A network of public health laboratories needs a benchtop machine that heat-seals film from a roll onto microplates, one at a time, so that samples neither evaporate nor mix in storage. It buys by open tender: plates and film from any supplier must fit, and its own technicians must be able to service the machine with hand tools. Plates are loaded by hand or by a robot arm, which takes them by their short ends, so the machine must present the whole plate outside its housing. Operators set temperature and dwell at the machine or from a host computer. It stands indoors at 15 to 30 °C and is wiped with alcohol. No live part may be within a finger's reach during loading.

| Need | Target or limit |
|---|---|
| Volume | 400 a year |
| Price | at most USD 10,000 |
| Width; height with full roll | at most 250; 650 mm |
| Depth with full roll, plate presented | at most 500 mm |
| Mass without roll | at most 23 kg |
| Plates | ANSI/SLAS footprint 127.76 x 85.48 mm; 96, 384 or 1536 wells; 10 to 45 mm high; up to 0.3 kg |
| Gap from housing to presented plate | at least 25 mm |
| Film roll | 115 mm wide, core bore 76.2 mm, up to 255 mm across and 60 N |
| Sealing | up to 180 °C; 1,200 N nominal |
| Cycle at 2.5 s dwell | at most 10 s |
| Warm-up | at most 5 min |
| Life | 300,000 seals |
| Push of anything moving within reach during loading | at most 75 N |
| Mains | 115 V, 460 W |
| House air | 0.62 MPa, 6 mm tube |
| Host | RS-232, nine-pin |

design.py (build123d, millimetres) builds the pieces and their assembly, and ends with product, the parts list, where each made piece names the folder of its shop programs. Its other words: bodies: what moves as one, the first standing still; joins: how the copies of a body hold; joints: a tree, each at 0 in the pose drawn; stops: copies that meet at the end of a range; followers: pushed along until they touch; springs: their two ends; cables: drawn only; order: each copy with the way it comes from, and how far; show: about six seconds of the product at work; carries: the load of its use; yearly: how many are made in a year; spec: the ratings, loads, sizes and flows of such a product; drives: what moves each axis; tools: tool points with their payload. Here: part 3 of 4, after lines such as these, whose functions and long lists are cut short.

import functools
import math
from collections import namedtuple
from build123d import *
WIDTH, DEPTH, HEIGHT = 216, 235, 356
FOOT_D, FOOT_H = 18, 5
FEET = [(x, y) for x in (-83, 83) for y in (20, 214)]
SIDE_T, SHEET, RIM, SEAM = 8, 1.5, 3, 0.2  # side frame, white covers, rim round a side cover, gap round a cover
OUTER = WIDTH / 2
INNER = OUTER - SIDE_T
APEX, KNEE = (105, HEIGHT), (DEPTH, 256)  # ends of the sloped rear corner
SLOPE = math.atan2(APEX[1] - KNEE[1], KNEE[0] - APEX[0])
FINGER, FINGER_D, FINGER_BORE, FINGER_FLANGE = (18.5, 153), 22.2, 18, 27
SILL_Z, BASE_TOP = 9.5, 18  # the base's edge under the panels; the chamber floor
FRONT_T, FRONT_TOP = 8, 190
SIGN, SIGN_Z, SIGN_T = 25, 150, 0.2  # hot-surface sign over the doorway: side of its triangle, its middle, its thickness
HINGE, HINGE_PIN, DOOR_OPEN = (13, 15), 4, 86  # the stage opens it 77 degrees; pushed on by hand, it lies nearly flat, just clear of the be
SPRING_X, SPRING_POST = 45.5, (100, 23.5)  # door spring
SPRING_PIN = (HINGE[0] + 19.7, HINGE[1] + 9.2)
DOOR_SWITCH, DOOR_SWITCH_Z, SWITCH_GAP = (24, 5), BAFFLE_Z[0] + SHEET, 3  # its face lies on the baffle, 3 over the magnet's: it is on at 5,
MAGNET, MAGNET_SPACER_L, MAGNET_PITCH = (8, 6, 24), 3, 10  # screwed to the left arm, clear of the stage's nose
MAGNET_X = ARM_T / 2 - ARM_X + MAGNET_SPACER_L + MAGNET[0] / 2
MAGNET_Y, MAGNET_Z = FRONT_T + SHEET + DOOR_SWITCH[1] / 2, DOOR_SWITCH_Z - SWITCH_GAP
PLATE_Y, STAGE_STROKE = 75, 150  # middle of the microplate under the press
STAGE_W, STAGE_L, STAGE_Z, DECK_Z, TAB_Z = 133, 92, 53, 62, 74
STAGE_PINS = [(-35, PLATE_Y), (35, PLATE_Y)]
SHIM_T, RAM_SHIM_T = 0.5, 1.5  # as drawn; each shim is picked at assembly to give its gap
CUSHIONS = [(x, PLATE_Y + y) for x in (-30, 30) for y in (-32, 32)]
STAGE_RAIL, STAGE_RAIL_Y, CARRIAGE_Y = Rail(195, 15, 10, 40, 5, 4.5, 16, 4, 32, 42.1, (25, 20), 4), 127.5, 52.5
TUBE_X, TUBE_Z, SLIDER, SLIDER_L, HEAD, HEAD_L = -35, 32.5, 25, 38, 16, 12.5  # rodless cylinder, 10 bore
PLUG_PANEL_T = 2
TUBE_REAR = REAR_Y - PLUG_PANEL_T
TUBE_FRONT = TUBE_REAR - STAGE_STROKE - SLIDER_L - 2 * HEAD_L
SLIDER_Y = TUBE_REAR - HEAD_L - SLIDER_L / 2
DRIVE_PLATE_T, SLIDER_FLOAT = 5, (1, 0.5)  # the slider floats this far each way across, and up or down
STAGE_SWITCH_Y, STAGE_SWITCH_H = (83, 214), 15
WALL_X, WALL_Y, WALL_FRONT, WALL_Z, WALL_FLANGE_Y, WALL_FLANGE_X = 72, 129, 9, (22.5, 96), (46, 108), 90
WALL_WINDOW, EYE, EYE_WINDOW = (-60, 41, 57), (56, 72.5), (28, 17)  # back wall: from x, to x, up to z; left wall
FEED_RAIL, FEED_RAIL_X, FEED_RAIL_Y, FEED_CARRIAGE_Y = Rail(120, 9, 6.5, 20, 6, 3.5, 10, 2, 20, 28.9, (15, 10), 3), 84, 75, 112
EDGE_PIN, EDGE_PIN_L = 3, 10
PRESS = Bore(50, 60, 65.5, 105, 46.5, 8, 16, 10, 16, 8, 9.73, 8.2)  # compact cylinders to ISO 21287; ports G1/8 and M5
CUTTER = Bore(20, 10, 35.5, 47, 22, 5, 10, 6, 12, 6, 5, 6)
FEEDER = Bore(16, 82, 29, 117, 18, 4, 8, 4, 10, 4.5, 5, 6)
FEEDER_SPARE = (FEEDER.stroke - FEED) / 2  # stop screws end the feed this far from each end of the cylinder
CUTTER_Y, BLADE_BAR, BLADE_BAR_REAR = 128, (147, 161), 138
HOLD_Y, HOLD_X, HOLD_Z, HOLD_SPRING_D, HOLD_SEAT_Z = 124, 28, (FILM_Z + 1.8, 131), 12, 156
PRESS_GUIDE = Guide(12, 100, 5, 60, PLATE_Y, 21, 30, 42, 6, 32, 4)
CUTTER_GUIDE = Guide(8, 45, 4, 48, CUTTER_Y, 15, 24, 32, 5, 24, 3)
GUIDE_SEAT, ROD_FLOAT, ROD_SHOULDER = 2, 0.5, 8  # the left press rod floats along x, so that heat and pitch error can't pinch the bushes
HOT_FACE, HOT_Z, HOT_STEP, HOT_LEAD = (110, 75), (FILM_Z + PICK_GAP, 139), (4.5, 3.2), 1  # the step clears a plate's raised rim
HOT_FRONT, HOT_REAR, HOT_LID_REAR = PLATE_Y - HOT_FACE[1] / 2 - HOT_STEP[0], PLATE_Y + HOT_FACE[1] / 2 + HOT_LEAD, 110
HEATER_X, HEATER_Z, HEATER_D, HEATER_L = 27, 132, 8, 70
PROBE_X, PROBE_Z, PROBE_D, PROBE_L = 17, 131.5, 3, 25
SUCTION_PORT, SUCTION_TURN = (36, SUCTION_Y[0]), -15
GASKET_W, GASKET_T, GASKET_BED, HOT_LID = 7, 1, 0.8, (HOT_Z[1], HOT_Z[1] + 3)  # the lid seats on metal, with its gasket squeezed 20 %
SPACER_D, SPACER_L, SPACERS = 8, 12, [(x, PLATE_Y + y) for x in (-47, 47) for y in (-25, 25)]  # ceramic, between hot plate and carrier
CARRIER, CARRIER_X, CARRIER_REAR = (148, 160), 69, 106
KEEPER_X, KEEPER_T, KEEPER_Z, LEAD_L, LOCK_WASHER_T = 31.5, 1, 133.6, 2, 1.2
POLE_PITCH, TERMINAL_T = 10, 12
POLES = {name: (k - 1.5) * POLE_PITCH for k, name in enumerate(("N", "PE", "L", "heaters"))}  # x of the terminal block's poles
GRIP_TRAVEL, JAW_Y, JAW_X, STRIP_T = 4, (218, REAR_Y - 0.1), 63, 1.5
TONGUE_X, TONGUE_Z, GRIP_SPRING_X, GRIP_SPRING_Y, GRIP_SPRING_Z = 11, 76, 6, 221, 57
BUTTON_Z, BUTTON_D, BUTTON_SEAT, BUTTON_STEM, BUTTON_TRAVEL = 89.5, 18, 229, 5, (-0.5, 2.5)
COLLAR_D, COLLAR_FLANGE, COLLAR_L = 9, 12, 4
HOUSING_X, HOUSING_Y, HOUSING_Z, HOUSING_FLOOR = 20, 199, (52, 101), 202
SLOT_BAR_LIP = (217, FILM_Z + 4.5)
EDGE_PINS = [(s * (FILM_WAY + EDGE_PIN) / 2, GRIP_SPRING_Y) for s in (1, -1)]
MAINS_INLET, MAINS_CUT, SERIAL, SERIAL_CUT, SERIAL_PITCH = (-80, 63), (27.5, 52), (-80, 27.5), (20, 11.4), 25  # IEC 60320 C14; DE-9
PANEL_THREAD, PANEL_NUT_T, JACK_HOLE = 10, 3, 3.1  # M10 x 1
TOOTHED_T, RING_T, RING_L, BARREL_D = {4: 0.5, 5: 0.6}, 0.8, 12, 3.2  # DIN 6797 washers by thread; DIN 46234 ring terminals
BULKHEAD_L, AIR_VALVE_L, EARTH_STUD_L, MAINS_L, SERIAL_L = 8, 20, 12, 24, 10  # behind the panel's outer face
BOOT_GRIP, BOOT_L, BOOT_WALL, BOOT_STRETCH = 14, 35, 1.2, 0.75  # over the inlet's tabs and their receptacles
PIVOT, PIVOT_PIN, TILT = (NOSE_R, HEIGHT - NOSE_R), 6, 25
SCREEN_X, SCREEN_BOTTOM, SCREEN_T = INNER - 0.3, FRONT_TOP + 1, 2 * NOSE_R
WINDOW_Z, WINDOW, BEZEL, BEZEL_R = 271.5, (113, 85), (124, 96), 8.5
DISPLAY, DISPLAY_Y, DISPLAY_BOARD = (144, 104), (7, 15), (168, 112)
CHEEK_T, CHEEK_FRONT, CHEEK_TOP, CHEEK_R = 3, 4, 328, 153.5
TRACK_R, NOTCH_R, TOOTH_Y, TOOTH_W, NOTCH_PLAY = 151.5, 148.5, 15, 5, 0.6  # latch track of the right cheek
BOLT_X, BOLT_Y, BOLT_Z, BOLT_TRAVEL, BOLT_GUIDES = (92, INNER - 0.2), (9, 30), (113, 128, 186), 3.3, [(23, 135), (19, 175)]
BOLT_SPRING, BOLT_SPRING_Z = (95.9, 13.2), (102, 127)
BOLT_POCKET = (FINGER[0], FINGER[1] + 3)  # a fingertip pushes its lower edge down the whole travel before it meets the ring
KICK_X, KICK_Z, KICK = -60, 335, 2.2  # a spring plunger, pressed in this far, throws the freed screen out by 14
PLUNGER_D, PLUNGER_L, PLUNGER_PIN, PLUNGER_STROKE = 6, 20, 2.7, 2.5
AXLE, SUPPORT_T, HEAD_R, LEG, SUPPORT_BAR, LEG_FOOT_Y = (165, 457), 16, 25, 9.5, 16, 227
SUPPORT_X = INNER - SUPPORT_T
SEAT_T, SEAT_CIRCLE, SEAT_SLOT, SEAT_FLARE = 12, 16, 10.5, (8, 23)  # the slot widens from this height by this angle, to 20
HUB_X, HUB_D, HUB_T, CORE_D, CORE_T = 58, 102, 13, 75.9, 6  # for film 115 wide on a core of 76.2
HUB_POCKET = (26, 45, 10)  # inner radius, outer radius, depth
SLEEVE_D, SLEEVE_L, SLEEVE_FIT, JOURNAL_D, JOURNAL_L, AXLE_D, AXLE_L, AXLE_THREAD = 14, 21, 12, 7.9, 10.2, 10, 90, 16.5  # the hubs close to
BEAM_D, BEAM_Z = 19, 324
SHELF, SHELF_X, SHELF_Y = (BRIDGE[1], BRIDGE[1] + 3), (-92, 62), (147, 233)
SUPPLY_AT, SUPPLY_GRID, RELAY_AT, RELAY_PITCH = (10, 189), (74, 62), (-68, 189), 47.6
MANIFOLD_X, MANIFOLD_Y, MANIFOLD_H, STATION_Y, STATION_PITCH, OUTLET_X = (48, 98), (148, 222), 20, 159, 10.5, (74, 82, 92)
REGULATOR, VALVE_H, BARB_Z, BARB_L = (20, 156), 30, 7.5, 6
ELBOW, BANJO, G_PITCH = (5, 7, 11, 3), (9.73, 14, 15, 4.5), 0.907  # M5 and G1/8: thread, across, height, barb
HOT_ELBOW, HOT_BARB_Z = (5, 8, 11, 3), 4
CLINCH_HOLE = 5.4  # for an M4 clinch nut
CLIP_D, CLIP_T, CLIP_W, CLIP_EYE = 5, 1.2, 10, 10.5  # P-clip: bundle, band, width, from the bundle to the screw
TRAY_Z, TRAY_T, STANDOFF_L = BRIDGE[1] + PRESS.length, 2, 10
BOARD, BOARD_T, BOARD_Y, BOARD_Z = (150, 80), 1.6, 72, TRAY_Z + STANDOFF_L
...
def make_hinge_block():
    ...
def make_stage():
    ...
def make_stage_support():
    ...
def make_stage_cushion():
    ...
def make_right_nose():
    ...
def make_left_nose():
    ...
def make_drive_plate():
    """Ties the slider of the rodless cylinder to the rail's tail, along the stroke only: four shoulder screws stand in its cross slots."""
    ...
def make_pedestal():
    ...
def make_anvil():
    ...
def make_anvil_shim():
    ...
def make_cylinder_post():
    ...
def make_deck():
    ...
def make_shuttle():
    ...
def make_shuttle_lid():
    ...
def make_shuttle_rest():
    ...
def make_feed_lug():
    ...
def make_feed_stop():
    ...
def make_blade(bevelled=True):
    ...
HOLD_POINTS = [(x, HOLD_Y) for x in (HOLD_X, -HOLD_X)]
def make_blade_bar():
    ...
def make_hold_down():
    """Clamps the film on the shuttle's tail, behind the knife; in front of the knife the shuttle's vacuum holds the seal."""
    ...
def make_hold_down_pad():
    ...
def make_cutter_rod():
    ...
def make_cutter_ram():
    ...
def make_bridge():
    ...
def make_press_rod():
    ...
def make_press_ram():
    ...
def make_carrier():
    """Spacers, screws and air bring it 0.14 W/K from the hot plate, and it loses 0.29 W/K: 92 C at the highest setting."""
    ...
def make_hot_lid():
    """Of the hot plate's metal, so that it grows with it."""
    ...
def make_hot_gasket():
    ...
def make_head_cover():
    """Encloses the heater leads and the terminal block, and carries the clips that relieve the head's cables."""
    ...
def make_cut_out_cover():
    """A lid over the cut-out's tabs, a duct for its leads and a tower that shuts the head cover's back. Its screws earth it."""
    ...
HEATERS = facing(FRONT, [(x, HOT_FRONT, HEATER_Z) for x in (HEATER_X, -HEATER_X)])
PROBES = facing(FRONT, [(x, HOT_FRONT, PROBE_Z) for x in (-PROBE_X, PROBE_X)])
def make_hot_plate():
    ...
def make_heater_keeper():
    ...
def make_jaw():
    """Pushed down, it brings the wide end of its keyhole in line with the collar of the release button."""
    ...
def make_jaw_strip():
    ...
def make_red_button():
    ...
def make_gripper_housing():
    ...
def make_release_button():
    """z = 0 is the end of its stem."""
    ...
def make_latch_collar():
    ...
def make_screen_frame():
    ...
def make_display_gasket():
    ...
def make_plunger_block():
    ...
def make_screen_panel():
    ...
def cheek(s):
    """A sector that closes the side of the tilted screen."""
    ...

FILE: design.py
def latch_track():
    axis, depth = Axis((*PIVOT, 0), UP), (PIVOT[1] - CHEEK_R - 5, PIVOT[1] - NOTCH_R)
    stowed, tilted = (span(about(TOOTH_Y + s * (NOTCH_PLAY / 2 - 0.1), TOOTH_W + NOTCH_PLAY), depth) for s in (1, -1))
    middle = math.degrees(math.asin((TOOTH_Y - PIVOT[0]) / TRACK_R)) - 90
    with BuildSketch(mode=Mode.PRIVATE) as track:
        add(outline([PIVOT, polar(PIVOT, CHEEK_R + 10, middle), polar(PIVOT, CHEEK_R + 10, middle + TILT)]))
        add(discs(2 * TRACK_R, PIVOT), mode=CUT)
        add([stowed, tilted.rotate(axis, TILT)])
    return track.sketch


def make_right_cheek():
    return cheek(1)


def make_left_cheek():
    return cheek(-1)


def make_latch_bolt():
    (front, rear), (foot, under, top), tip = BOLT_Y, BOLT_Z, PIVOT[1] - NOTCH_R - 0.2
    with BuildPart() as bolt:
        prism("X", outline([(front, foot), (front + 8.5, foot), (front + 8.5, under, 3.2), (rear, under, 2), (rear, top, 2), (front, top, 2)]), BOLT_X)
        prism("X", span(about(TOOTH_Y, TOOTH_W), (top, tip)), (SCREEN_X - CHEEK_T + 0.3, BOLT_X[1]))
        for y, z in BOLT_GUIDES:
            prism("X", slot((y, z), (y, z + BOLT_TRAVEL), 4.1), BOLT_X, CUT)
        prism("X", discs(16, BOLT_POCKET), (BOLT_X[1] - 6, BOLT_X[1]), CUT)
        prism("Z", discs(5.5, BOLT_SPRING), (foot, BOLT_SPRING_Z[1]), CUT)
    return bolt.part


# ================================================================ roll holder
def support_window():
    (rear_top, front_top), lean = LEG_TOPS, math.atan2(LEG_TOPS[1][0] - APEX[0], LEG_TOPS[1][1] - APEX[1])
    front, rear = LEG / math.cos(lean), LEG / math.cos(LEG_LEAN)
    with BuildSketch(mode=Mode.PRIVATE) as window:
        add(outline([on_slope(LEG / math.cos(SLOPE - lean), 0), on_slope(LEG_RUN - LEG / math.cos(SLOPE + LEG_LEAN), 0),
                     (rear_top[0] - rear, rear_top[1]), (front_top[0] + front, front_top[1])]))
        add(discs(2 * HEAD_R, AXLE), mode=CUT)
        fillet(window.vertices(), 3.2)
    return window.sketch


def make_roll_support():
    """A triangle with a round head; its bottom bar lies along the slope, inside the side frame."""
    rear_top, front_top = LEG_TOPS
    with BuildPart() as support:
        prism("X", outline([APEX, on_slope(0, SUPPORT_BAR), on_slope(LEG_RUN, SUPPORT_BAR), LEG_FOOT, rear_top, front_top]), (0, SUPPORT_T))
        prism("X", discs(2 * HEAD_R, AXLE), (0, SUPPORT_T))
        prism("X", support_window(), (0, SUPPORT_T), CUT)
        prism("X", discs(CLEARANCE[5], *SUPPORT_HOLES), (0, SUPPORT_T), CUT)
        prism("X", discs(4, BEAM, *[polar(AXLE, SEAT_CIRCLE, a) for a in (30, 150, 270)]), (0, SUPPORT_T), CUT)
    return support.part


def make_roll_seat():
    """z = 0 faces the hub, whose journal drops into the slot."""
    with BuildPart() as seat:
        Cylinder(HEAD_R - 0.5, SEAT_T, align=ON)
        chamfer(seat.edges().filter_by(GeomType.CIRCLE), 0.5)
        prism("Z", slot((0, 0), (0, 2 * HEAD_R), JOURNAL_D + 0.2), (0, SEAT_SLOT), CUT)
        throat = (JOURNAL_D + 0.2) / 2, SEAT_FLARE[0]
        prism("Z", outline(symmetric([throat, polar(throat, HEAD_R, 90 - SEAT_FLARE[1])])), (0, SEAT_SLOT), CUT)
        clear_for(SEAT_SCREWS, own=True, recess=True)
    return seat.part


def make_cross_beam():
    """Its axis is x; the slots for the legs open toward +y."""
    with BuildPart() as beam:
        Cylinder(BEAM_D / 2, WIDTH, rotation=(0, 90, 0))
        fillet(beam.edges().filter_by(GeomType.CIRCLE), 2)
        for s in (1, -1):
            prism("X", span((-LEG / 2 - 0.1, BEAM_D), (-BEAM_D, BEAM_D)), (s * (SUPPORT_X - 0.2), s * INNER), CUT)
        drill(sides(OUTER, [(0, 0)]), CLEARANCE[4], SIDE_T + 2)
    return beam.part


def make_hub(pockets=True):
    """z = 0 is the flange's face toward the film."""
    near, far, depth = HUB_POCKET
    with BuildPart() as hub:
        spin([(SLEEVE_FIT / 2, -CORE_T), (CORE_D / 2, -CORE_T, 2), (CORE_D / 2, 0), (HUB_D / 2, 0, 1.5), (HUB_D / 2, HUB_T, 1.5), (SLEEVE_FIT / 2, HUB_T)])
        if pockets:  # grips for the fingers, between three spokes
            with BuildSketch(Plane.XY.offset(HUB_T)) as grips:
                Circle(far)
                Circle(near, mode=CUT)
                with PolarLocations(far / 2, 3, start_angle=105):
                    Rectangle(far + 2, 9, mode=CUT)
                fillet(grips.vertices(), 7)
            extrude(amount=-depth, mode=CUT)
    return hub.part


def make_hub_sleeve():
    """Screws on the axle at one end, and is the reel's journal at the other; its seat in the hub is knurled."""
    end, r, fit, journal = -CORE_T - SLEEVE_L, SLEEVE_D / 2, (SLEEVE_FIT + PRESS_FIT) / 2, JOURNAL_D / 2
    with BuildPart() as sleeve:
        spin([(0, end), (r - 0.3, end), (r, end + 0.3), (r, -CORE_T), (fit, -CORE_T), (fit, HUB_T - 0.5), (fit - 0.5, HUB_T), (journal, HUB_T),
              (journal, HUB_T + JOURNAL_L - 0.5), (journal - 0.5, HUB_T + JOURNAL_L), (0, HUB_T + JOURNAL_L)])
        tap(facing(DOWN, [(0, 0, end)]), AXLE_D, AXLE_THREAD)
    return sleeve.part


# ================================================================ electrics
def make_shelf():
    with BuildPart() as shelf:
        prism("Z", span(SHELF_X, SHELF_Y, 2), SHELF)
        clear_for(SHELF_SCREWS, SUPPLY_SCREWS)
        drill(RELAY_NUTS, CLINCH_HOLE, SHELF[1] - SHELF[0])
    return shelf.part


def make_board_tray():
    limits = TRAY_Z, TRAY_Z + TRAY_T
    with BuildPart() as tray:
        prism("Z", patch((0, BOARD_Y), BOARD, 3, 1), limits)
        prism("Z", discs(4.2, *[(x, BOARD_Y + y) for x, y in BOARD_HOLES]), limits, CUT)
        clear_for(TRAY_SCREWS)
    return tray.part


def make_controller_board():
    with BuildPart() as board:
        prism("Z", patch((0, 0), BOARD), (0, BOARD_T))
        prism("Z", discs(3.2, *BOARD_HOLES), (0, BOARD_T), CUT)
    return board.part


# ================================================================ springs
Spring = namedtuple("Spring", "wire outer coils free fitted ends")
DOOR_SPRING = Spring(0.9, 8, 40, 46, math.dist(SPRING_PIN, SPRING_POST) - 4, "hooks")  # its loops round the anchors are left out
HOLD_SPRING = Spring(1.2, HOLD_SPRING_D, 8.5, 33, HOLD_SEAT_Z - HOLD_Z[1], "closed")  # two clamp with 38 N as the first tooth pierces, and 64 at the end
GRIP_SPRING = Spring(0.4, 5, 13, 28, TONGUE_Z - GRIP_SPRING_Z, "closed")  # 3 N of drag: the film stays put, and the shuttle can still draw it
BOLT_SPRING_COIL = Spring(0.5, 5, 16, 32, BOLT_SPRING_Z[1] - BOLT_SPRING_Z[0], "closed")
BUTTON_SPRING = Spring(0.6, 10, 5, 22, JAW_Y[0] - COLLAR_L - HOUSING_FLOOR, "closed")


def coil(spring):
    with BuildPart() as tube:
        Cylinder(spring.outer / 2, spring.fitted, align=ON)
        Cylinder(spring.outer / 2 - spring.wire, spring.fitted, align=ON, mode=CUT)
    return tube.part


def make_door_spring():
    return coil(DOOR_SPRING)


def make_hold_down_spring():
    return coil(HOLD_SPRING)


def make_gripper_spring():
    return coil(GRIP_SPRING)


def make_latch_spring():
    return coil(BOLT_SPRING_COIL)


def make_button_spring():
    return coil(BUTTON_SPRING)


# ================================================================ bought: fasteners and bushes
@functools.cache
def make_screw(head, d, length):
    across, high = HEADS[head].get(d, (d, 0))
    r = across / 2
    with BuildPart() as screw:
        shank = [(0, -length), (d / 2 - 0.3, -length), (d / 2, 0.3 - length)]
        if head == "Sunk":
            spin([*shank, (d / 2, d / 2 - r), (r, 0), (0, 0)])
        elif head == "Set":
            spin([*shank, (d / 2, 0), (0, 0)])
        else:
            spin([*shank, (d / 2, 0), (r, 0), (r, high, 0.3 if head == "Cap" else 0.8 * high), (0, high)])
        if head == "Pan":
            with Locations((0, 0, high)):
                Box(d, 0.7, 1.4, align=UNDER, mode=CUT)
                Box(0.7, d, 1.4, align=UNDER, mode=CUT)
        else:
            hexagon(d * (0.8 if head == "Cap" else 0.6), (high - 0.4 * d, high), CUT)
    return screw.part

def screws(head, d, length):
    return [place * make_screw(head, d, length) for s in Screws.fitted[f"{head} screw M{d}x{length}"] for place in s.places]


def make_dowel(d, length):
    with BuildPart() as dowel:
        Cylinder(d / 2, length, align=ON)
        chamfer(dowel.edges().filter_by(GeomType.CIRCLE), d / 10)
    return dowel.part


def make_pull_dowel():
    """The thread in its outer end draws it out again."""
    with BuildPart() as dowel:
        add(make_dowel(DOWEL_D, DOWEL_L))
        drill([Pos(0, 0, DOWEL_L)], 3.3, 8)
    return dowel.part


def make_washer(bore, outer, thickness):
    with BuildPart() as washer:
        Cylinder(outer / 2, thickness, align=ON)
        Cylinder(bore / 2, thickness, align=ON, mode=CUT)
    return washer.part


def make_clinch_nut():
    with BuildPart() as nut:
        spin([(2, -0.9), (CLINCH_HOLE / 2, -0.9), (CLINCH_HOLE / 2, 0), (3.95, 0), (3.95, 2), (2, 2)])
    return nut.part


def make_nut(d, across_flats, high):
    with BuildPart() as nut:
        hexagon(across_flats, (0, high))
        Cylinder(d / 2, high, align=ON, mode=CUT)
    return nut.part


def make_shoulder_screw(d, length):
    """z = 0 is the end of the shoulder."""
    (thread, thread_l, head, high), r = SHOULDERS[d], d / 2 - 0.01
    with BuildPart() as screw:
        spin([(0, -thread_l), (thread / 2, -thread_l), (thread / 2, 0), (r, 0), (r, length), (head / 2, length), (head / 2, length + high, 0.3), (0, length + high)])
        hexagon(d / 2, (length + 1, length + high), CUT)
    return screw.part


def make_plunger_body():
    """z = 0 is its nose."""
    bore = PLUNGER_PIN / 2 + 0.05
    with BuildPart() as body:
        Cylinder(PLUNGER_D / 2, PLUNGER_L, align=UNDER)
        chamfer(body.edges().filter_by(GeomType.CIRCLE), 0.6)
        spin([(0, 0), (bore, 0), (bore, -1), (bore + 0.5, -1), (bore + 0.5, -2.2 - PLUNGER_STROKE), (0, -2.2 - PLUNGER_STROKE)], CUT)
        hexagon(2, (-PLUNGER_L, 2 - PLUNGER_L), CUT)
    return body.part


def make_plunger_pin():
    """Drawn right out."""
    r = PLUNGER_PIN / 2
    with BuildPart() as pin:
        spin([(0, -2.2), (r + 0.5, -2.2), (r + 0.5, -1), (r, -1), (r, PLUNGER_STROKE, 1.1), (0, PLUNGER_STROKE)])
    return pin.part


def make_spring_anchor():
    with BuildPart() as anchor:
        spin([(0, -6), (1.5, -6), (1.5, 0), (2, 0), (2, 9), (3, 9), (3, 10), (0, 10)])
        hexagon(5, (0, 2))
    return anchor.part


def make_standoff(d, outer, length):
    with BuildPart() as standoff:
        Cylinder(outer / 2, length, align=ON)
        Cylinder(d / 2, length, align=ON, mode=CUT)
    return standoff.part


def make_axle():
    with BuildPart() as rod:
        Cylinder(AXLE_D / 2, AXLE_L, align=UNDER)
        chamfer(rod.edges().filter_by(GeomType.CIRCLE).sort_by(Axis.Z)[0], 0.6)
    return rod.part


def make_foot():
    with BuildPart() as foot:
        spin([(3.5, 0), (FOOT_D / 2 - 1, 0, 1), (FOOT_D / 2, FOOT_H), (1.7, FOOT_H), (1.7, 3), (3.5, 3)])
    return foot.part


def make_door_bush():
    """z = 0 is the underside of its flange."""
    bore, outer = HINGE_PIN / 2 + 0.025, (HINGE_PIN + 1.5) / 2
    with BuildPart() as bush:
        spin([(bore, -5.25), (outer, -5.25), (outer, 0), (4.75, 0), (4.75, 0.75), (bore, 0.75)])
    return bush.part


def make_pivot_bush():
    with BuildPart() as bush:
        Cylinder(PIVOT_PIN / 2 + 1, 10, align=UNDER)
        Cylinder(PIVOT_PIN / 2 + 0.025, 10, align=UNDER, mode=CUT)
    return bush.part


def make_finger_ring():
    """A snap bushing; z = 0 bears on the side cover."""
    bore, seat, flange, end, catch = FINGER_BORE / 2, FINGER_D / 2 - 0.1, FINGER_FLANGE / 2, 0.5 - SIDE_T, -SHEET - 0.1
    with BuildPart() as ring:
        spin([(seat - 1, end), (seat - 0.2, end), (seat + 0.6, catch), (seat, catch), (seat, 0), (flange, 0), (flange, 0.5), (flange - 0.5, 1),
              (bore + 0.5, 1), (bore, 0.5), (bore, 0), (seat - 1, -0.5)])
        with PolarLocations(seat, 6):
            Box(4, 1, SIDE_T, align=UNDER, mode=CUT)
    return ring.part


def make_hot_sign():
    with BuildPart() as sign:
        prism("Y", outline([polar((0, SIGN_Z), SIGN / math.sqrt(3), a) for a in (90, 210, 330)], 1.5), (-SIGN_T, 0))
    return sign.part


# ================================================================ bought: guides
def rail_section(rail, play=0):
    w, h = rail.width / 2 + play, rail.height
    return outline(symmetric([(w, 0), (w, 0.45 * h), (w - 0.8, 0.58 * h), (w - 0.8, 0.68 * h), (w, 0.8 * h), (w, h + play)]))


def make_rail(rail):
    with BuildPart() as bar:
        prism("Y", rail_section(rail), about(0, rail.length))
        holes = facing(UP, [(0, y, rail.height) for y in rail_holes(rail)])
        drill(holes, 3.5, rail.height)
        drill(holes, COUNTERBORE[3], rail.sink)
    return bar.part


def make_carriage(rail):
    with BuildPart() as carriage:
        prism("Y", span(about(0, rail.carriage_w), (rail.gap, rail.top)), about(0, 0.65 * rail.carriage_l))
        prism("Y", span(about(0, rail.carriage_w - 0.6), (rail.gap, rail.top - 0.4)), about(0, rail.carriage_l))
        prism("Y", rail_section(rail, 0.05), about(0, rail.carriage_l), CUT)
        drill(facing(UP, grid((0, 0), rail.grid, rail.top)), 3, rail.deep)
    return carriage.part


def make_ball_bush(guide):
    """z = 0 is the flange's face toward the bridge."""
    bore, sleeve, top = guide.d / 2 + 0.015, guide.sleeve / 2 - 0.01, guide.sleeve_l - guide.flange_t
    with BuildPart() as bush:
        spin([(bore, -guide.flange_t), (guide.flange / 2, -guide.flange_t), (guide.flange / 2, 0), (sleeve, 0), (sleeve, top - 0.5), (sleeve - 0.5, top), (bore, top)])
        clear_for(PRESS_BUSH_SCREWS if guide is PRESS_GUIDE else CUTTER_BUSH_SCREWS, own=True, recess=True)
    return bush.part


# ================================================================ bought: air
def cylinder_holes(c):
    return facing(DOWN, grid((0, 0), (c.pitch, c.pitch), 0)) + facing(UP, grid((0, 0), (c.pitch, c.pitch), c.length))


def switch_leads(c):
    """Of the reed switch for the rod in; the feed cylinder has a second one, for the rod out."""
    x, along = -c.side / 2 - 1.8, 2 * c.port_at + 18
    return [port((x, 0, c.length - along), DOWN), port((x, 0, along), UP)][:2 if c is FEEDER else 1]


def make_cylinder(c):
    """z = 0 is the face at the rod's end; the reed switches stand on the side opposite the ports."""
    cap = 2 * c.port_at
    with BuildPart() as body:
        prism("Z", patch((0, 0), (c.side, c.side), c.thread), (0, c.length))
        with Locations(*switch_leads(c)):
            Box(3.6, 5, 20, align=UNDER)
        prism("Z", discs(c.bore, (0, 0)), (cap, c.length - cap), CUT)
        prism("Z", discs(c.rod + 0.06, (0, 0)), (0, cap), CUT)
        drill(cylinder_holes(c), c.thread, 2 * c.thread)
        drill(cylinder_ports(c), c.port, c.port)
    return body.part


def make_piston(c):
    """Drawn with the rod in."""
    near, far = 2 * c.port_at + c.stroke, c.length - 2 * c.port_at
    with BuildPart() as piston:
        spin([(0, -c.shoulder), (c.rod / 2, -c.shoulder), (c.rod / 2, near), (c.bore / 2 - 0.03, near), (c.bore / 2 - 0.03, far), (0, far)])
        drill(facing(DOWN, [(0, 0, -c.shoulder)]), c.rod_thread, c.deep)
    return piston.part


def make_stage_cylinder():
    """Rodless: magnets in the piston draw the slider along the tube."""
    with BuildPart() as tube:
        prism("Y", discs(12, (TUBE_X, TUBE_Z)), (TUBE_FRONT, TUBE_REAR))
        for head in ((TUBE_FRONT, TUBE_FRONT + HEAD_L), (TUBE_REAR - HEAD_L, TUBE_REAR)):
            prism("Y", patch((TUBE_X, TUBE_Z), (HEAD, HEAD), 1), head)
        prism("Y", discs(PANEL_THREAD, (TUBE_X, TUBE_Z)), (TUBE_REAR, TUBE_REAR + 9))
        drill([TUBE_FOOT], POST_SCREW.d, 6)
        drill(TUBE_PORTS, 5, 4.5)
    return tube.part


def make_stage_slider():
    with BuildPart() as slider:
        prism("Y", patch((TUBE_X, TUBE_Z), (SLIDER, SLIDER), 1), about(SLIDER_Y, SLIDER_L))
        prism("Y", discs(12.1, (TUBE_X, TUBE_Z)), about(SLIDER_Y, SLIDER_L), CUT)
        drill(SLIDER_HOLES, 3, 6)
    return slider.part


def make_elbow(thread, across, high, barb):
    """Its barb points along x."""
    with BuildPart() as elbow:
        Cylinder(thread / 2, 0.7 * thread, align=UNDER)
        prism("Z", patch((0, 0), (across, across), across / 4), (0, high))
        prism("X", discs(barb, (0, BARB_Z)), (0, across / 2 + BARB_L))
        prism("Z", discs(barb / 2, (0, 0)), (-thread, BARB_Z + barb / 2), CUT)
        prism("X", discs(barb / 2 - 0.2, (0, BARB_Z)), (0, across / 2 + BARB_L), CUT)
    return elbow.part


def make_hot_elbow():
    """A ring with a barb along x, between two copper washers on a hollow bolt: no rubber seals it."""
    thread, across, high, barb = HOT_ELBOW
    ring = 2 * HOT_BARB_Z
    with BuildPart() as elbow:
        Cylinder(thread / 2, 0.7 * thread, align=UNDER)
        Cylinder(across / 2, ring, align=ON)
        hexagon(across - 1, (ring, high))
        prism("X", discs(barb, (0, HOT_BARB_Z)), (0, across / 2 + BARB_L))
        prism("Z", discs(barb / 2, (0, 0)), (-thread, HOT_BARB_Z + barb / 2), CUT)
        prism("X", discs(barb / 2 - 0.2, (0, HOT_BARB_Z)), (0, across / 2 + BARB_L), CUT)
    return elbow.part


PIPE_L = CARRIER[1] - HOT_LID[1]


def make_vacuum_pipe():
    """Takes the vacuum up through the carrier. Its top still reaches 180 C, so its elbow is all metal and the tube silicone, for 200 C."""
    with BuildPart() as pipe:
        hexagon(7, (0, PIPE_L))
        Cylinder(2.5, HOT_LID[1] - HOT_LID[0], align=UNDER)
        for d, depth in ((5, 4.5), (2.5, 2 * PIPE_L)):
            drill([Pos(0, 0, PIPE_L)], d, depth)
    return pipe.part


def barbs(places, d):
    with Locations(*places):
        Cylinder(d / 2, BARB_L, align=ON)


def make_manifold():
    (left, right), top = MANIFOLD_X, BASE_TOP + MANIFOLD_H
    with BuildPart() as manifold:
        prism("Z", span(MANIFOLD_X, MANIFOLD_Y, 1), (BASE_TOP, top))
        for k in range(6):
            prism("Z", span((left, left + 20), about(STATION_Y + k * STATION_PITCH, 10), 1), (top, top + VALVE_H))
        prism("Z", span((left + 4, left + 16), (STATION_Y - 4, STATION_Y + 5 * STATION_PITCH + 4), 1), (top + VALVE_H, top + VALVE_H + 6))
        for name, place in MANIFOLD_PORTS.items():
            barbs([place], 4.5 if name.startswith(("press", "supply")) else 3)
        clear_for(MANIFOLD_SCREWS)
    return manifold.part


def make_regulator():
    with BuildPart() as regulator:
        prism("Z", patch(REGULATOR, (22, 20), 2), (BASE_TOP, BASE_TOP + 24))
        prism("Z", discs(16, REGULATOR), (BASE_TOP + 24, BASE_TOP + 42))
        barbs(REGULATOR_PORTS, 4.5)
        drill(REGULATOR_HOLES, 3, 8)
    return regulator.part


# On the connection panel z = 0 is the panel's outer face, and y points down.
def bulkhead():
    Cylinder(PANEL_THREAD / 2, BULKHEAD_L, align=UNDER)
    barbs(facing(DOWN, [(0, 0, -BULKHEAD_L)]), 4)


def make_gauge():
    with BuildPart() as gauge:
        spin([(0, 0), (12, 0), (12, 9, 0.5), (11, 9), (11, 8), (0, 8)])
        with Locations((0, 0, 8)):
            with PolarLocations(9.2, 11, start_angle=180, angular_range=180, endpoint=True):
                Box(2.6, 0.5, 0.3, align=UNDER, mode=CUT)
            Cylinder(1.2, 0.5, align=ON)
            Box(8, 0.6, 0.5, align=(Align.MIN, Align.CENTER, Align.MIN))
        bulkhead()
    return gauge.part


def make_air_inlet():
    """A quick coupling, with its thumb latch on top."""
    with BuildPart() as coupling:
        hexagon(14, (0, 4))
        Cylinder(6, 14, align=ON)
        prism("Z", span((-3, 3), (-9, 0), 1), (7, 13))
        prism("Z", discs(6.5, (0, 0)), (3, 14), CUT)
        bulkhead()
    return coupling.part


def make_air_valve():
    with BuildPart() as valve:
        prism("Z", patch((0, 0), (16, 16), 2), (-AIR_VALVE_L, -PLUG_PANEL_T))
        prism("Z", discs(PANEL_THREAD, (0, 0)), (-PLUG_PANEL_T, 5))
        with Locations(LEVER):
            Cylinder(1.25, 7, align=ON)
        barbs(AIR_VALVE_PORTS, 4.5)
    return valve.part


def make_air_lever():
    with BuildPart() as lever:
        spin([(1.25, 4.5), (2.8, 4.5), (3.5, 17, 1.5), (0, 17), (0, 7), (1.25, 7)])
    return lever.part


def make_blanking_plug():
    with BuildPart() as plug:
        spin([(0, 0), (5.4, 0), (5.4, -8), (6, -8), (6.9, -PLUG_PANEL_T - 0.1), (6.45, -PLUG_PANEL_T - 0.1), (6.45, 0), (8.25, 0), (8.25, 1.5, 1), (0, 1.5)])
        with PolarLocations(6.5, 4):
            Box(4, 1.5, 8, align=UNDER, mode=CUT)
    return plug.part


# ================================================================ bought: electrics
def make_earth_post():
    with BuildPart() as post:
        hexagon(11, (0, 3))
        Cylinder(4, 8, align=ON)
        Cylinder(2.5, EARTH_STUD_L, align=UNDER)
        prism("Z", discs(4, (0, 0)), (2, 8), CUT)
    return post.part


def make_toothed_washer(d):
    with BuildPart() as washer:
        Cylinder(d, TOOTHED_T[d], align=ON)
        Cylinder(d / 2 + 0.15, TOOTHED_T[d], align=ON, mode=CUT)
        with PolarLocations(d, 8):
            Box(d / 2, d / 4, TOOTHED_T[d], align=ON, mode=CUT)
    return washer.part


def make_ring_terminal(d):
    """Its barrel points along y."""
    with BuildPart() as terminal:
        prism("Z", discs(2 * d, (0, 0)) + span(about(0, BARREL_D), (0, RING_L)), (0, RING_T))
        prism("Y", discs(BARREL_D, (0, BARREL_D / 2 + 0.1)), (RING_L - 5, RING_L))
        prism("Z", discs(d + 0.3, (0, 0)), (0, RING_T), CUT)
    return terminal.part


def make_cable_clip():
    """The bundle runs along y, over the origin; drawn closed."""
    centre = 0, CLIP_D / 2 + CLIP_T
    with BuildPart() as clip:
        prism("Y", discs(CLIP_D + 2 * CLIP_T, centre) + span((0, CLIP_EYE + 5), (0, 2 * CLIP_T)) - discs(CLIP_D, centre), about(0, CLIP_W))
        clear_for(CLIP_SCREWS, own=True)
    return clip.part


def make_mains_inlet():
    """From the top: fuse drawer with its voltage window, two-pole switch, C14 pins."""
    half, pins = MAINS_CUT[0] / 2, 16
    with BuildPart() as inlet:
        prism("Z", patch((0, 0), (30.5, 55.5), 2.5), (0, 3))
        prism("Z", patch((0, 0), MAINS_CUT, 1), (-MAINS_L, 0))
        for s in (1, -1):
            prism("Y", outline([(s * half, -PLUG_PANEL_T - 0.1), (s * (half + 0.7), -PLUG_PANEL_T - 0.1), (s * half, -9)]), (-4, 4))
        prism("Z", outline(symmetric([(12.3, pins - 8.3, 1), (12.3, pins + 3.3, 1), (7.3, pins + 8.3, 1)])), (-13.5, 3), CUT)
        for x, y in ((-7, pins - 2), (7, pins - 2), (0, pins + 2)):
            prism("Z", patch((x, y), (2, 4)), (-13.5, 1.5))
        prism("Z", patch((0, -1), (20, 12)) + patch((0, -16.5), (25, 15), 1) - patch((0, -16.5), (24, 14), 0.5), (1.5, 3), CUT)
        prism("Z", patch((0, -18.5), (9.5, 3)), (2, 3), CUT)
        prism("Y", outline([(-9, 1.5), (9, 1.5), (9, 3), (0, 3.5), (-9, 6)]), about(-1, 10.5))
        with Locations(*MAINS_TABS.values()):
            Box(2, 4.8, 8, align=UNDER)
    return inlet.part


def make_inlet_boot():
    """Its bore is drawn as moulded, and is stretched onto the inlet's body. Each wire leaves it by a hole of its own, in line with its tab."""
    mouth = BOOT_GRIP - MAINS_L
    with BuildPart() as boot:
        prism("Z", patch((0, 0), MAINS_CUT, 1, BOOT_WALL), (mouth - BOOT_L, mouth))
        fillet(edges_at(boot, Axis.Z, mouth - BOOT_L), BOOT_WALL)
        prism("Z", patch((0, 0), MAINS_CUT, 1, -BOOT_STRETCH), (mouth - BOOT_L + BOOT_WALL, mouth), CUT)
        prism("Z", discs(3, *[tuple(tab.position)[:2] for tab in MAINS_TABS.values()]), (mouth - BOOT_L, mouth), CUT)
    return boot.part


def d_shape(grow=0):
    return outline(symmetric([(8.6 + grow, -3.9 - grow), (7.3 + grow, 3.9 + grow)]), 2 + grow)


def make_serial_shell():
    with BuildPart() as shell:
        prism("Z", patch((0, 0), (30.8, 12.5), 1), (0, 1))
        prism("Z", d_shape(), (1, 7))
        prism("Z", patch((0, 0), SERIAL_CUT, 2, -0.3), (-SERIAL_L, 0))
        prism("Z", d_shape(-0.5), (1, 7), CUT)
        prism("Z", discs(JACK_HOLE, *[(x, 0) for x in about(0, SERIAL_PITCH)]), (0, 1), CUT)
    return shell.part


def make_serial_contacts():
    with BuildPart() as block:
        prism("Z", d_shape(-0.5), (1, 7))
        prism("Z", discs(1.2, *[(2.77 * (k / 2 - 2), 1.42 if k % 2 else -1.42) for k in range(9)]), (2, 7), CUT)
    return block.part


def make_jack_screw():
    with BuildPart() as screw:
        hexagon(4.75, (0, 5))
        Cylinder(1.5, 6, align=UNDER)
        prism("Z", discs(2.4, (0, 0)), (1, 5), CUT)
    return screw.part


def terminals(places, d):
    with Locations(*places):
        Cylinder(d / 2, 2, align=UNDER)


def make_power_supply():
    with BuildPart() as supply:
        prism("Y", outline([(-49.5, 0), (49.5, 0), (49.5, 30), (-32.5, 30), (-32.5, 14), (-49.5, 14)]), about(0, 82))
        with Locations((8.5, 0, 30)), GridLocations(9, 9, 8, 1):
            Box(3, 66, 1, align=UNDER, mode=CUT)
        terminals(SUPPLY_TERMINALS.values(), 7)
        drill(SUPPLY_HOLES, 3, 5)
    return supply.part


def make_relay():
    with BuildPart() as relay:
        prism("Z", patch((0, 0), (45, 60), 1), (0, 21))
        for y in (-30, 30):
            prism("Z", slot((0, math.copysign(RELAY_PITCH / 2, y)), (0, y), 9), (3, 21), CUT)
        prism("Z", discs(CLEARANCE[4], *[(0, y) for y in about(0, RELAY_PITCH)]), (0, 3), CUT)
        terminals(RELAY_TERMINALS.values(), 8)
    return relay.part


def make_heater():
    with BuildPart() as heater:
        spin([(0, -HEATER_L), (HEATER_D / 2 - 0.02, -HEATER_L), (HEATER_D / 2 - 0.02, 0), (2.5, 0), (2.5, LEAD_L), (0, LEAD_L)])
    return heater.part


def make_thermocouple():
    with BuildPart() as probe:
        spin([(0, -PROBE_L), (PROBE_D / 2, -PROBE_L), (PROBE_D / 2, 0), (1, 0), (1, LEAD_L), (0, LEAD_L)])
    return probe.part


def make_cut_out():
    with BuildPart() as thermostat:
        prism("Z", slot((0, -12), (0, 12), 8) + discs(16.2, (0, 0)), (0, 1))
        Cylinder(7.5, 13, align=ON)
        for tab in CUT_OUT_TABS:
            prism("Z", patch((tab.position.X, 0), (0.8, 6.3)), (13, 22))
        prism("Z", discs(CLEARANCE[3], (0, -12), (0, 12)), (0, 1), CUT)
    return thermostat.part


def make_terminal_block():
    with BuildPart() as block:
        prism("Y", span(about(0, len(POLES) * POLE_PITCH), CARRIER, 1), (HOT_FRONT - TERMINAL_T, HOT_FRONT))
        clear_for(TERMINAL_SCREWS, recess=True)
    return block.part


def make_stage_switch():
    with BuildPart() as switch:
        prism("Z", patch((0, 0), (28, 12), 1), (0, STAGE_SWITCH_H - 4))
        prism("Z", patch((0, 0), (14, 12), 1), (0, STAGE_SWITCH_H))
        clear_for(SWITCH_SCREWS, own=True)
    return switch.part

def make_plate_sensor():
    face = -WALL_X - SHEET
    with BuildPart() as sensor:
        prism("X", patch(EYE, (46, 20), 2), (face - 12, face))
        prism("X", patch(EYE, EYE_WINDOW, 2, -1), (face, face + 1))
        prism("X", discs(7, *[(y, EYE[1]) for y in about(EYE[0], 12)]), (face + 0.5, face + 1), CUT)
        drill(EYE_HOLES, 3, 6)
    return sensor.part


def make_door_switch():
    (width, thick), y, z = DOOR_SWITCH, FRONT_T + SHEET, DOOR_SWITCH_Z
    with BuildPart() as switch:
        prism("X", outline([(y, z, SHEET), (y + thick, z, SHEET), (y + thick, z + 7), (y + 2, z + 7), (y + 2, z + 15), (y, z + 15)]), about(MAGNET_X, width))
        clear_for(DOOR_SWITCH_SCREWS)
    return switch.part


def make_door_magnet():
    with BuildPart() as magnet:
        prism("X", span(about(MAGNET_Y, MAGNET[1]), (MAGNET_Z - MAGNET[2], MAGNET_Z), 1), about(MAGNET_X, MAGNET[0]))
        clear_for(MAGNET_SCREWS)
    return magnet.part


def make_display():
    back = DISPLAY_Y[1] + BOARD_T
    with BuildPart() as display:
        prism("Y", patch((0, WINDOW_Z), DISPLAY, 5), DISPLAY_Y)
        prism("Y", patch((0, WINDOW_Z), DISPLAY_BOARD, 4), (DISPLAY_Y[1], back))
        prism("Y", patch((0, WINDOW_Z - 10), (90, 50), 2), (back, back + 4))
        prism("Y", patch((DISPLAY_PLUG[0], DISPLAY_PLUG[2]), (13, 6)), (back, DISPLAY_PLUG[1]))
        clear_for(DISPLAY_SCREWS)
    return display.part


if __name__ == "__main__":
    assembly = Compound(children=[
        HERE * make_base(),  # Base-1
        HERE * make_right_frame(),  # Right frame-1
        HERE * make_left_frame(),  # Left frame-1
        HERE * make_right_cover(),  # Right cover-1
        HERE * make_left_cover(),  # Left cover-1
        HERE * make_top_cover(),  # Top cover-1
        HERE * make_top_bar(),  # Top bar-1
        HERE * make_front_frame(),  # Front frame-1
        HERE * make_guard(),  # Guard-1
        HERE * make_baffle(),  # Baffle-1
        HERE * make_front_panel(),  # Front panel-1
        HERE * make_hot_sign(),  # Hot sign-1
        HERE * make_rear_frame(),  # Rear frame-1
        HERE * make_rear_panel(),  # Rear panel-1
        HERE * make_slot_bar(),  # Slot bar-1
        HERE * make_connection_panel(),  # Connection panel-1
        HERE * make_chamber_wall(),  # Chamber wall-1
        *[Pos(*at, 0) * make_foot() for at in FEET],  # Foot
        *[place * Pos(0, 0, -DOWEL_L) * make_pull_dowel() for place in FRAME_DOWELS + PIVOT_PINS],  # Dowel
        *[place * Pos(0, 0, -DOWEL_L) * make_dowel(DECK_DOWEL_D, DOWEL_L) for place in DECK_DOWELS],  # Deck dowel

        HERE * make_door(),  # Door-1
        *[place * make_door_arm() for place in ARMS],  # Door arm
        *[place * make_hinge_block() for place in HINGE_BLOCKS],  # Hinge block
        *[place * make_door_bush() for place in DOOR_BUSHES],  # Door bush
        *[place * make_dowel(HINGE_PIN, 20) for place in HINGE_PINS],  # Hinge pin
        *[place * make_spring_anchor() for place in ANCHORS],  # Spring anchor
        DOOR_SPRING_AT * make_door_spring(),  # Door spring-1
        HERE * make_door_magnet(),  # Door magnet-1
        *[place * make_washer(3.2, 6, MAGNET_SPACER_L) for place in MAGNET_SPACERS],  # Magnet spacer
        HERE * make_door_switch(),  # Door switch-1

        HERE * make_stage(),  # Stage-1
        HERE * make_stage_support(),  # Stage support-1
        *[Pos(*at, STAGE_Z) * make_stage_cushion() for at in CUSHIONS],  # Stage cushion
        *[Pos(*at, STAGE_Z - 7.5) * make_dowel(4, 12) for at in STAGE_PINS],  # Stage pin
        NOSES[0] * make_right_nose(),  # Right nose-1
        NOSES[1] * make_left_nose(),  # Left nose-1
        HERE * make_drive_plate(),  # Drive plate-1
        *[place * make_shoulder_screw(4, DRIVE_PLATE_T + 2 * SLIDER_FLOAT[1]) for place in SLIDER_HOLES],  # Drive screw
        HERE * make_pedestal(),  # Pedestal-1
        *[place * make_anvil() for place in ANVILS],  # Anvil
        *[place * make_anvil_shim() for place in ANVILS],  # Anvil shim
        Pos(*POST, BASE_TOP) * make_cylinder_post(),  # Cylinder post-1
        STAGE_RAIL_AT * make_rail(STAGE_RAIL),  # Stage rail-1
        STAGE_CARRIAGE_AT * make_carriage(STAGE_RAIL),  # Stage carriage-1
        HERE * make_stage_cylinder(),  # Stage cylinder-1
        HERE * make_stage_slider(),  # Stage slider-1
        *[place * make_stage_switch() for place in STAGE_SWITCHES],  # Stage switch
        HERE * make_plate_sensor(),  # Plate sensor-1

        HERE * make_deck(),  # Deck-1
        HERE * make_shuttle(),  # Shuttle-1
        HERE * make_shuttle_lid(),  # Shuttle lid-1
        HERE * make_shuttle_rest(),  # Shuttle rest-1
        HERE * make_feed_lug(),  # Feed lug-1
        FEED_SCREW_AT * make_shoulder_screw(5, FEED_SHOULDER),  # Feed screw-1
        *[Pos(*at, SLOT_BAR_LIP[1] - EDGE_PIN_L) * make_dowel(EDGE_PIN, EDGE_PIN_L) for at in EDGE_PINS],  # Edge pin
        *[place * make_feed_stop() for place in STOPS],  # Feed stop
        *[place * make_nut(4, 7, 2) for place in STOP_NUTS],  # Lock nut
        *[place * make_rail(FEED_RAIL) for place in FEED_RAILS],  # Feed rail
        *[place * make_carriage(FEED_RAIL) for place in FEED_CARRIAGES],  # Feed carriage
        FEEDER_AT * make_cylinder(FEEDER),  # Feed cylinder-1
        FEEDER_AT * Pos(0, 0, -FEEDER_SPARE) * make_piston(FEEDER),  # Feed piston-1

        HERE * make_blade(),  # Blade-1
        HERE * make_blade_bar(),  # Blade bar-1
        HERE * make_hold_down(),  # Hold-down-1
        HERE * make_hold_down_pad(),  # Hold-down pad-1
        *[Pos(*at, HOLD_Z[1]) * make_shoulder_screw(4, BLADE_BAR[1] - HOLD_Z[1]) for at in HOLD_POINTS],  # Hold-down screw
        *[Pos(*at, HOLD_Z[1]) * make_hold_down_spring() for at in HOLD_POINTS],  # Hold-down spring
        *[place * make_cutter_rod() for place in CUTTER_RODS],  # Cutter rod
        *[place * make_ball_bush(CUTTER_GUIDE) for place in CUTTER_BUSHES],  # Cutter bush
        Pos(0, CUTTER_Y, BLADE_BAR[1]) * make_cutter_ram(),  # Cutter ram-1
        CUTTER_AT * Pos(0, 0, -CUTTER.shoulder - RAM_SHIM_T) * make_washer(6.1, 12, RAM_SHIM_T),  # Cutter shim-1
        CUTTER_AT * make_cylinder(CUTTER),  # Cutter cylinder-1
        CUTTER_AT * make_piston(CUTTER),  # Cutter piston-1

        HERE * make_bridge(),  # Bridge-1
        HERE * make_carrier(),  # Carrier-1
        *[Pos(*at, HOT_Z[1]) * make_washer(4.3, SPACER_D, SPACER_L) for at in SPACERS],  # Hot spacer
        HERE * make_hot_lid(),  # Hot lid-1
        HERE * make_hot_gasket(),  # Hot gasket-1
        Pos(*SUCTION_PORT, HOT_LID[1]) * make_vacuum_pipe(),  # Vacuum pipe-1
        HOT_ELBOW_AT * make_hot_elbow(),  # Hot elbow-1
        HERE * make_head_cover(),  # Head cover-1
        HERE * make_cut_out_cover(),  # Cut-out cover-1
        HERE * make_hot_plate(),  # Hot plate-1
        HERE * make_heater_keeper(),  # Heater keeper-1
        *[place * make_press_rod() for place in PRESS_RODS],  # Press rod
        FLOAT_SCREW_AT * make_shoulder_screw(6, ROD_SHOULDER),  # Float screw-1
        *[place * make_ball_bush(PRESS_GUIDE) for place in PRESS_BUSHES],  # Press bush
        Pos(0, PLATE_Y, CARRIER[1]) * make_press_ram(),  # Press ram-1
        PRESS_AT * Pos(0, 0, -PRESS.shoulder - RAM_SHIM_T) * make_washer(10.1, 16, RAM_SHIM_T),  # Press shim-1
        *[place * make_washer(4.1, 7, LOCK_WASHER_T) for place in STACK_WASHERS],  # Lock washer
        PRESS_AT * make_cylinder(PRESS),  # Press cylinder-1
        PRESS_AT * make_piston(PRESS),  # Press piston-1
        *[place * make_heater() for place in HEATERS],  # Heater
        *[place * make_thermocouple() for place in PROBES],  # Thermocouple
        CUT_OUT_AT * make_cut_out(),  # Cut-out-1
        HERE * make_terminal_block(),  # Terminal block-1

        HERE * make_jaw(),  # Jaw-1
        HERE * make_jaw_strip(),  # Jaw strip-1
        HERE * make_red_button(),  # Red button-1
        HERE * make_gripper_housing(),  # Gripper housing-1
        *[Pos(x, GRIP_SPRING_Y, GRIP_SPRING_Z) * make_gripper_spring() for x in (GRIP_SPRING_X, -GRIP_SPRING_X)],  # Gripper spring
        port((0, JAW_Y[0], BUTTON_Z), BACK) * make_release_button(),  # Release button-1
        port((0, JAW_Y[0] - COLLAR_L, BUTTON_Z), BACK) * make_latch_collar(),  # Latch collar-1
        port((0, HOUSING_FLOOR, BUTTON_Z), BACK) * make_button_spring(),  # Button spring-1

        HERE * make_screen_frame(),  # Screen frame-1
        HERE * make_screen_panel(),  # Screen panel-1
        HERE * make_right_cheek(),  # Right cheek-1
        HERE * make_left_cheek(),  # Left cheek-1
        HERE * make_display(),  # Display-1
        HERE * make_display_gasket(),  # Display gasket-1
        HERE * make_plunger_block(),  # Plunger block-1
        PLUNGER_AT * make_plunger_body(),  # Plunger body-1
        PLUNGER_AT * Pos(0, 0, -KICK) * make_plunger_pin(),  # Plunger pin-1
        *[place * make_pivot_bush() for place in sides(SCREEN_X, [PIVOT])],  # Pivot bush
        HERE * make_latch_bolt(),  # Latch bolt-1
        *[port((INNER, *at), LEFT) * make_shoulder_screw(4, INNER - BOLT_X[0]) for at in BOLT_GUIDES],  # Latch screw
        Pos(*BOLT_SPRING, BOLT_SPRING_Z[0]) * make_latch_spring(),  # Latch spring-1
        port((OUTER, *FINGER), RIGHT) * make_finger_ring(),  # Finger ring-1

        *[place * make_roll_support() for place in SUPPORTS],  # Roll support
        *[place * make_roll_seat() for place in SEATS],  # Roll seat
        Pos(0, *BEAM) * Rot(math.degrees(LEG_LEAN), 0, 0) * make_cross_beam(),  # Cross beam-1
        *[place * make_hub() for place in HUBS],  # Hub
        *[place * make_hub_sleeve() for place in HUBS],  # Hub sleeve
        port((AXLE_L / 2, *AXLE), RIGHT) * make_axle(),  # Axle-1

        GAUGE_AT * make_gauge(),  # Gauge-1
        AIR_INLET_AT * make_air_inlet(),  # Air inlet-1
        AIR_SWITCH_AT * make_air_valve(),  # Air valve-1
        AIR_SWITCH_AT * LEVER * make_air_lever(),  # Air lever-1
        BLANK_AT * make_blanking_plug(),  # Blanking plug-1
        *[place * make_nut(PANEL_THREAD, 14, PANEL_NUT_T) for place in PANEL_NUTS],  # Panel nut
        HERE * make_regulator(),  # Regulator-1
        HERE * make_manifold(),  # Valve manifold-1
        *[place * make_elbow(*ELBOW) for place in ELBOWS.values()],  # Elbow
        *[place * make_elbow(*BANJO) for place in BANJOS.values()],  # Banjo

        MAINS_AT * make_mains_inlet(),  # Mains inlet-1
        MAINS_AT * make_inlet_boot(),  # Inlet boot-1
        EARTH_AT * make_earth_post(),  # Earth post-1
        EARTH_AT * BEHIND_PANEL * make_toothed_washer(5),  # Post washer-1
        *[place * make_ring_terminal(5) for place in POST_RINGS.values()],  # Post terminal
        *[place * Pos(0, 0, RING_T) * make_nut(5, 8, POST_NUT_T) for place in POST_RINGS.values()],  # Earth nut
        *[place * make_toothed_washer(4) for place in (FRAME_EARTH, PLATE_EARTH)],  # Earth washer
        *[place * make_ring_terminal(4) for place in RINGS.values()],  # Earth terminal
        *[place * make_cable_clip() for place in ALL_CLIPS.values()],  # Cable clip
        *[place * make_standoff(4, CLIP_POST_D, CLIP_POST_L) for place in CLIP_POSTS],  # Clip post
        SERIAL_AT * make_serial_shell(),  # Serial shell-1
        SERIAL_AT * make_serial_contacts(),  # Serial contacts-1
        *[place * Pos(0, 0, 1) * make_jack_screw() for place in JACKS],  # Jack screw
        *[place * BEHIND_PANEL * Rot(0, 0, 90) * make_nut(3, 5.5, 2.4) for place in JACKS],  # Jack nut
        HERE * make_shelf(),  # Shelf-1
        SUPPLY_PLACE * make_power_supply(),  # Power supply-1
        RELAY_PLACE * make_relay(),  # Heater relay-1
        *[place * make_clinch_nut() for place in RELAY_NUTS],  # Clinch nut
        HERE * make_board_tray(),  # Board tray-1
        *[Pos(x, BOARD_Y + y, TRAY_Z) * make_standoff(3, 4.2, STANDOFF_L) for x, y in BOARD_HOLES],  # Standoff
        Pos(0, BOARD_Y, BOARD_Z) * make_controller_board(),  # Controller board-1

        *screws("Button", 3, 6),  # Button screw M3x6
        *screws("Button", 3, 8),  # Button screw M3x8
        *screws("Button", 3, 10),  # Button screw M3x10
        *screws("Button", 4, 6),  # Button screw M4x6
        *screws("Button", 4, 8),  # Button screw M4x8
        *screws("Button", 4, 10),  # Button screw M4x10
        *screws("Button", 4, 16),  # Button screw M4x16
        *screws("Button", 5, 22),  # Button screw M5x22
        *screws("Button", 8, 12),  # Button screw M8x12
        *screws("Cap", 3, 6),  # Cap screw M3x6
        *screws("Cap", 3, 10),  # Cap screw M3x10
        *screws("Cap", 3, 12),  # Cap screw M3x12
        *screws("Cap", 3, 16),  # Cap screw M3x16
        *screws("Cap", 3, 20),  # Cap screw M3x20
        *screws("Cap", 3, 25),  # Cap screw M3x25
        *screws("Cap", 3, 30),  # Cap screw M3x30
        *screws("Cap", 4, 10),  # Cap screw M4x10
        *screws("Cap", 4, 12),  # Cap screw M4x12
        *screws("Cap", 4, 16),  # Cap screw M4x16
        *screws("Cap", 4, 25),  # Cap screw M4x25
        *screws("Cap", 5, 16),  # Cap screw M5x16
        *screws("Cap", 8, 20),  # Cap screw M8x20
        *screws("Pan", 3, 6),  # Pan screw M3x6
        *screws("Set", 4, 20),  # Set screw M4x20
        *screws("Sunk", 3, 6),  # Sunk screw M3x6
        *screws("Sunk", 3, 8),  # Sunk screw M3x8
        *screws("Sunk", 3, 10),  # Sunk screw M3x10
        *screws("Sunk", 3, 12),  # Sunk screw M3x12
        *screws("Sunk", 4, 20),  # Sunk screw M4x20
        *screws("Sunk", 5, 20),  # Sunk screw M5x20
        *screws("Sunk", 6, 45),  # Sunk screw M6x45
        *screws("Sunk", 10, 45),  # Sunk screw M10x45
    ])


# ================================================================ product
GREY, WHITE = "#8f939e anodised aluminium", "#eceef4 paint"
ALUMINIUM, SHEET_ALUMINIUM, STEEL, STAINLESS = "aluminium 6061-T6", "aluminium 5052-H32", "steel DC01", "stainless steel 303"
ACETAL, SPRING_WIRE = "acetal (POM)", "stainless steel 304"
MADE = [
    (ALUMINIUM, GREY, ["Base", "Right frame", "Left frame", "Front frame", "Rear frame", "Slot bar", "Screen frame", "Door", "Door arm", "Stage",
                       "Stage support", "Roll support", "Cross beam", "Hub"]),
    (ALUMINIUM, "aluminium", ["Top bar", "Hinge block", "Drive plate", "Pedestal", "Anvil", "Cylinder post", "Deck", "Shuttle", "Feed lug", "Feed stop",
                              "Blade bar", "Hold-down", "Cutter ram", "Bridge", "Gripper housing", "Head cover", "Cut-out cover", "Plunger block"]),
    (ALUMINIUM, "dark grey anodised aluminium", ["Hot plate"]),
    ("steel C45", "nickel", ["Carrier"]),
    (ALUMINIUM, "black anodised aluminium", ["Jaw", "Latch bolt"]),
    (ALUMINIUM, "#a3141c anodised aluminium", ["Red button"]),
    (SHEET_ALUMINIUM, GREY, ["Connection panel", "Chamber wall", "Right cheek", "Left cheek"]),
    (SHEET_ALUMINIUM, "aluminium", ["Shuttle lid", "Shelf", "Board tray", "Guard", "Baffle", "Hot lid"]),
    (STEEL, WHITE, ["Right cover", "Left cover", "Top cover", "Front panel", "Rear panel", "Screen panel"]),
    (STAINLESS, "stainless steel", ["Press ram", "Release button", "Latch collar", "Hub sleeve"]),
    ("stainless steel 304", "stainless steel", ["Heater keeper", "Anvil shim"]),
    ("hardened shaft steel", "ground steel", ["Press rod", "Cutter rod"]),
    ("tool steel O1", "ground steel", ["Blade"]),
    (ACETAL, "white plastic", ["Right nose", "Left nose", "Shuttle rest"]),
    (ACETAL, "black plastic", ["Roll seat"]),
    ("foam", "black foam", ["Display gasket"]),
    ("silicone", "black rubber", ["Jaw strip", "Hold-down pad", "Stage cushion", "Hot gasket"]),
    (SPRING_WIRE, "stainless steel", ["Door spring", "Gripper spring", "Latch spring", "Button spring"]),
    ("spring steel", "steel", ["Hold-down spring"]),
    ("FR4", "green plastic", ["Controller board"])]


def xyz(vector):
    return [round(v, 3) for v in vector]


def axis_of(place, along=UP):
    return (place * Pos(*along)).position - place.position


def threads(places, d, length, male=False, pitch=None):
    """Threads that run from these places toward their -z."""
    return [{"male": male, "d": d, "pitch": pitch or PITCH[d], "from": xyz(p.position), "to": xyz((p * Pos(0, 0, -length)).position)} for p in places]


def bought(name, material, finish, grams, *lists):
    return {"bought": name, "material": material, "finish": finish, "grams": grams, **({"threads": sum(lists, [])} if lists else {})}

def cylinder_pieces(job, c, body_grams, rod_grams):
    name = f"compact air cylinder ISO 21287, {c.bore} x {c.stroke}, with {'two reed switches' if c is FEEDER else 'reed switch'} 24 V"
    ports = threads(cylinder_ports(c), c.port, c.port, pitch=PITCH.get(c.port, G_PITCH))
    return {f"{job} cylinder": bought(name, "aluminium", "aluminium", body_grams, threads(cylinder_holes(c), c.thread, 2 * c.thread), ports),
            f"{job} piston": bought(name, "stainless steel", "stainless steel", rod_grams, threads([port((0, 0, -c.shoulder), DOWN)], c.rod_thread, c.deep))}


def rail_pieces(job, rail, rail_grams, carriage_grams):
    name = f"profile rail and carriage miniature {rail.width}, standard, {rail.length} long"
    return {f"{job} rail": bought(name, "bearing steel", "ground steel", rail_grams),
            f"{job} carriage": bought(name, "bearing steel", "ground steel", carriage_grams, threads(facing(UP, grid((0, 0), rail.grid, rail.top)), 3, rail.deep))}


def shoulder_screw(d, length, grams):
    thread, thread_l, *_ = SHOULDERS[d]
    return bought(f"shoulder screw {d} x {length:g}, M{thread}", "steel", "blackened steel", grams, threads([HERE], thread, thread_l, male=True))


def stud(top, length):
    return threads([Pos(0, 0, top)], PANEL_THREAD, length, male=True, pitch=1)


RODLESS, DE9 = f"rodless air cylinder 10 x {STAGE_STROKE}, magnetically coupled", "D-sub socket DE-9, female, solder cups"
PLUNGER = f"spring plunger M{PLUNGER_D} x {PLUNGER_L}, pin, socket, steel, 6 to 19 N"
PIECES = {
    **{name: {"folder": name.lower().replace(" ", "_").replace("-", "_"), "material": material, "finish": finish} for material, finish, names in MADE for name in names},
    **{name: {"bought": f"{STANDARD[sets[0].head]} M{sets[0].d}x{sets[0].length}", "finish": "stainless steel"} for name, sets in Screws.fitted.items()},
    "Dowel": bought(f"pull dowel {DOWEL_D} m6 x {DOWEL_L}, ISO 8733", "steel", "ground steel", 3),
    "Jack nut": {"bought": "ISO4032 M3"}, "Clinch nut": {"bought": "CLINCH M4"},
    "Hinge pin": {"bought": f"ISO2338 {HINGE_PIN}x20"}, "Stage pin": {"bought": "ISO2338 4x12"},
    "Lock nut": {"bought": "ISO4035 M4"}, "Earth nut": {"bought": "ISO4035 M5"}, "Standoff": {"bought": f"STANDOFF M3x{STANDOFF_L}"},
    "Deck dowel": {"bought": f"ISO2338 {DECK_DOWEL_D}x{DOWEL_L}"}, "Edge pin": {"bought": f"ISO2338 {EDGE_PIN}x{EDGE_PIN_L}"},
    "Clip post": {"bought": f"STANDOFF M4x{CLIP_POST_L:g}"},
    "Axle": {"bought": f"ROD M{AXLE_D}x{AXLE_L}", "finish": "#8a7a4e zinc steel"},
    "Foot": bought(f"rubber foot {FOOT_D} x {FOOT_H} with steel washer", "rubber", "black rubber", 1.5),
    "Door bush": bought("flanged plain bush 4 x 5.5 x 6, flange 9.5, plastic", "plastic", "black plastic", 0.2),
    "Pivot bush": bought("plain bush 6 x 8 x 10, plastic", "plastic", "black plastic", 0.3),
    "Spring anchor": bought("headed spring anchor post M3, 10 high", "stainless steel", "stainless steel", 1.5, threads([HERE], 3, 6, male=True)),
    "Hold-down screw": shoulder_screw(4, 30, 4), "Latch screw": shoulder_screw(4, 8, 1.8), "Drive screw": shoulder_screw(4, 6, 1.6),
    "Feed screw": shoulder_screw(5, FEED_SHOULDER, 3.7), "Float screw": shoulder_screw(6, ROD_SHOULDER, 5.8),
    "Plunger body": bought(PLUNGER, "mild steel", "blackened steel", 2.75, threads([HERE], PLUNGER_D, PLUNGER_L, male=True)),
    "Plunger pin": bought(PLUNGER, "hardened steel", "hardened steel", 0.25),
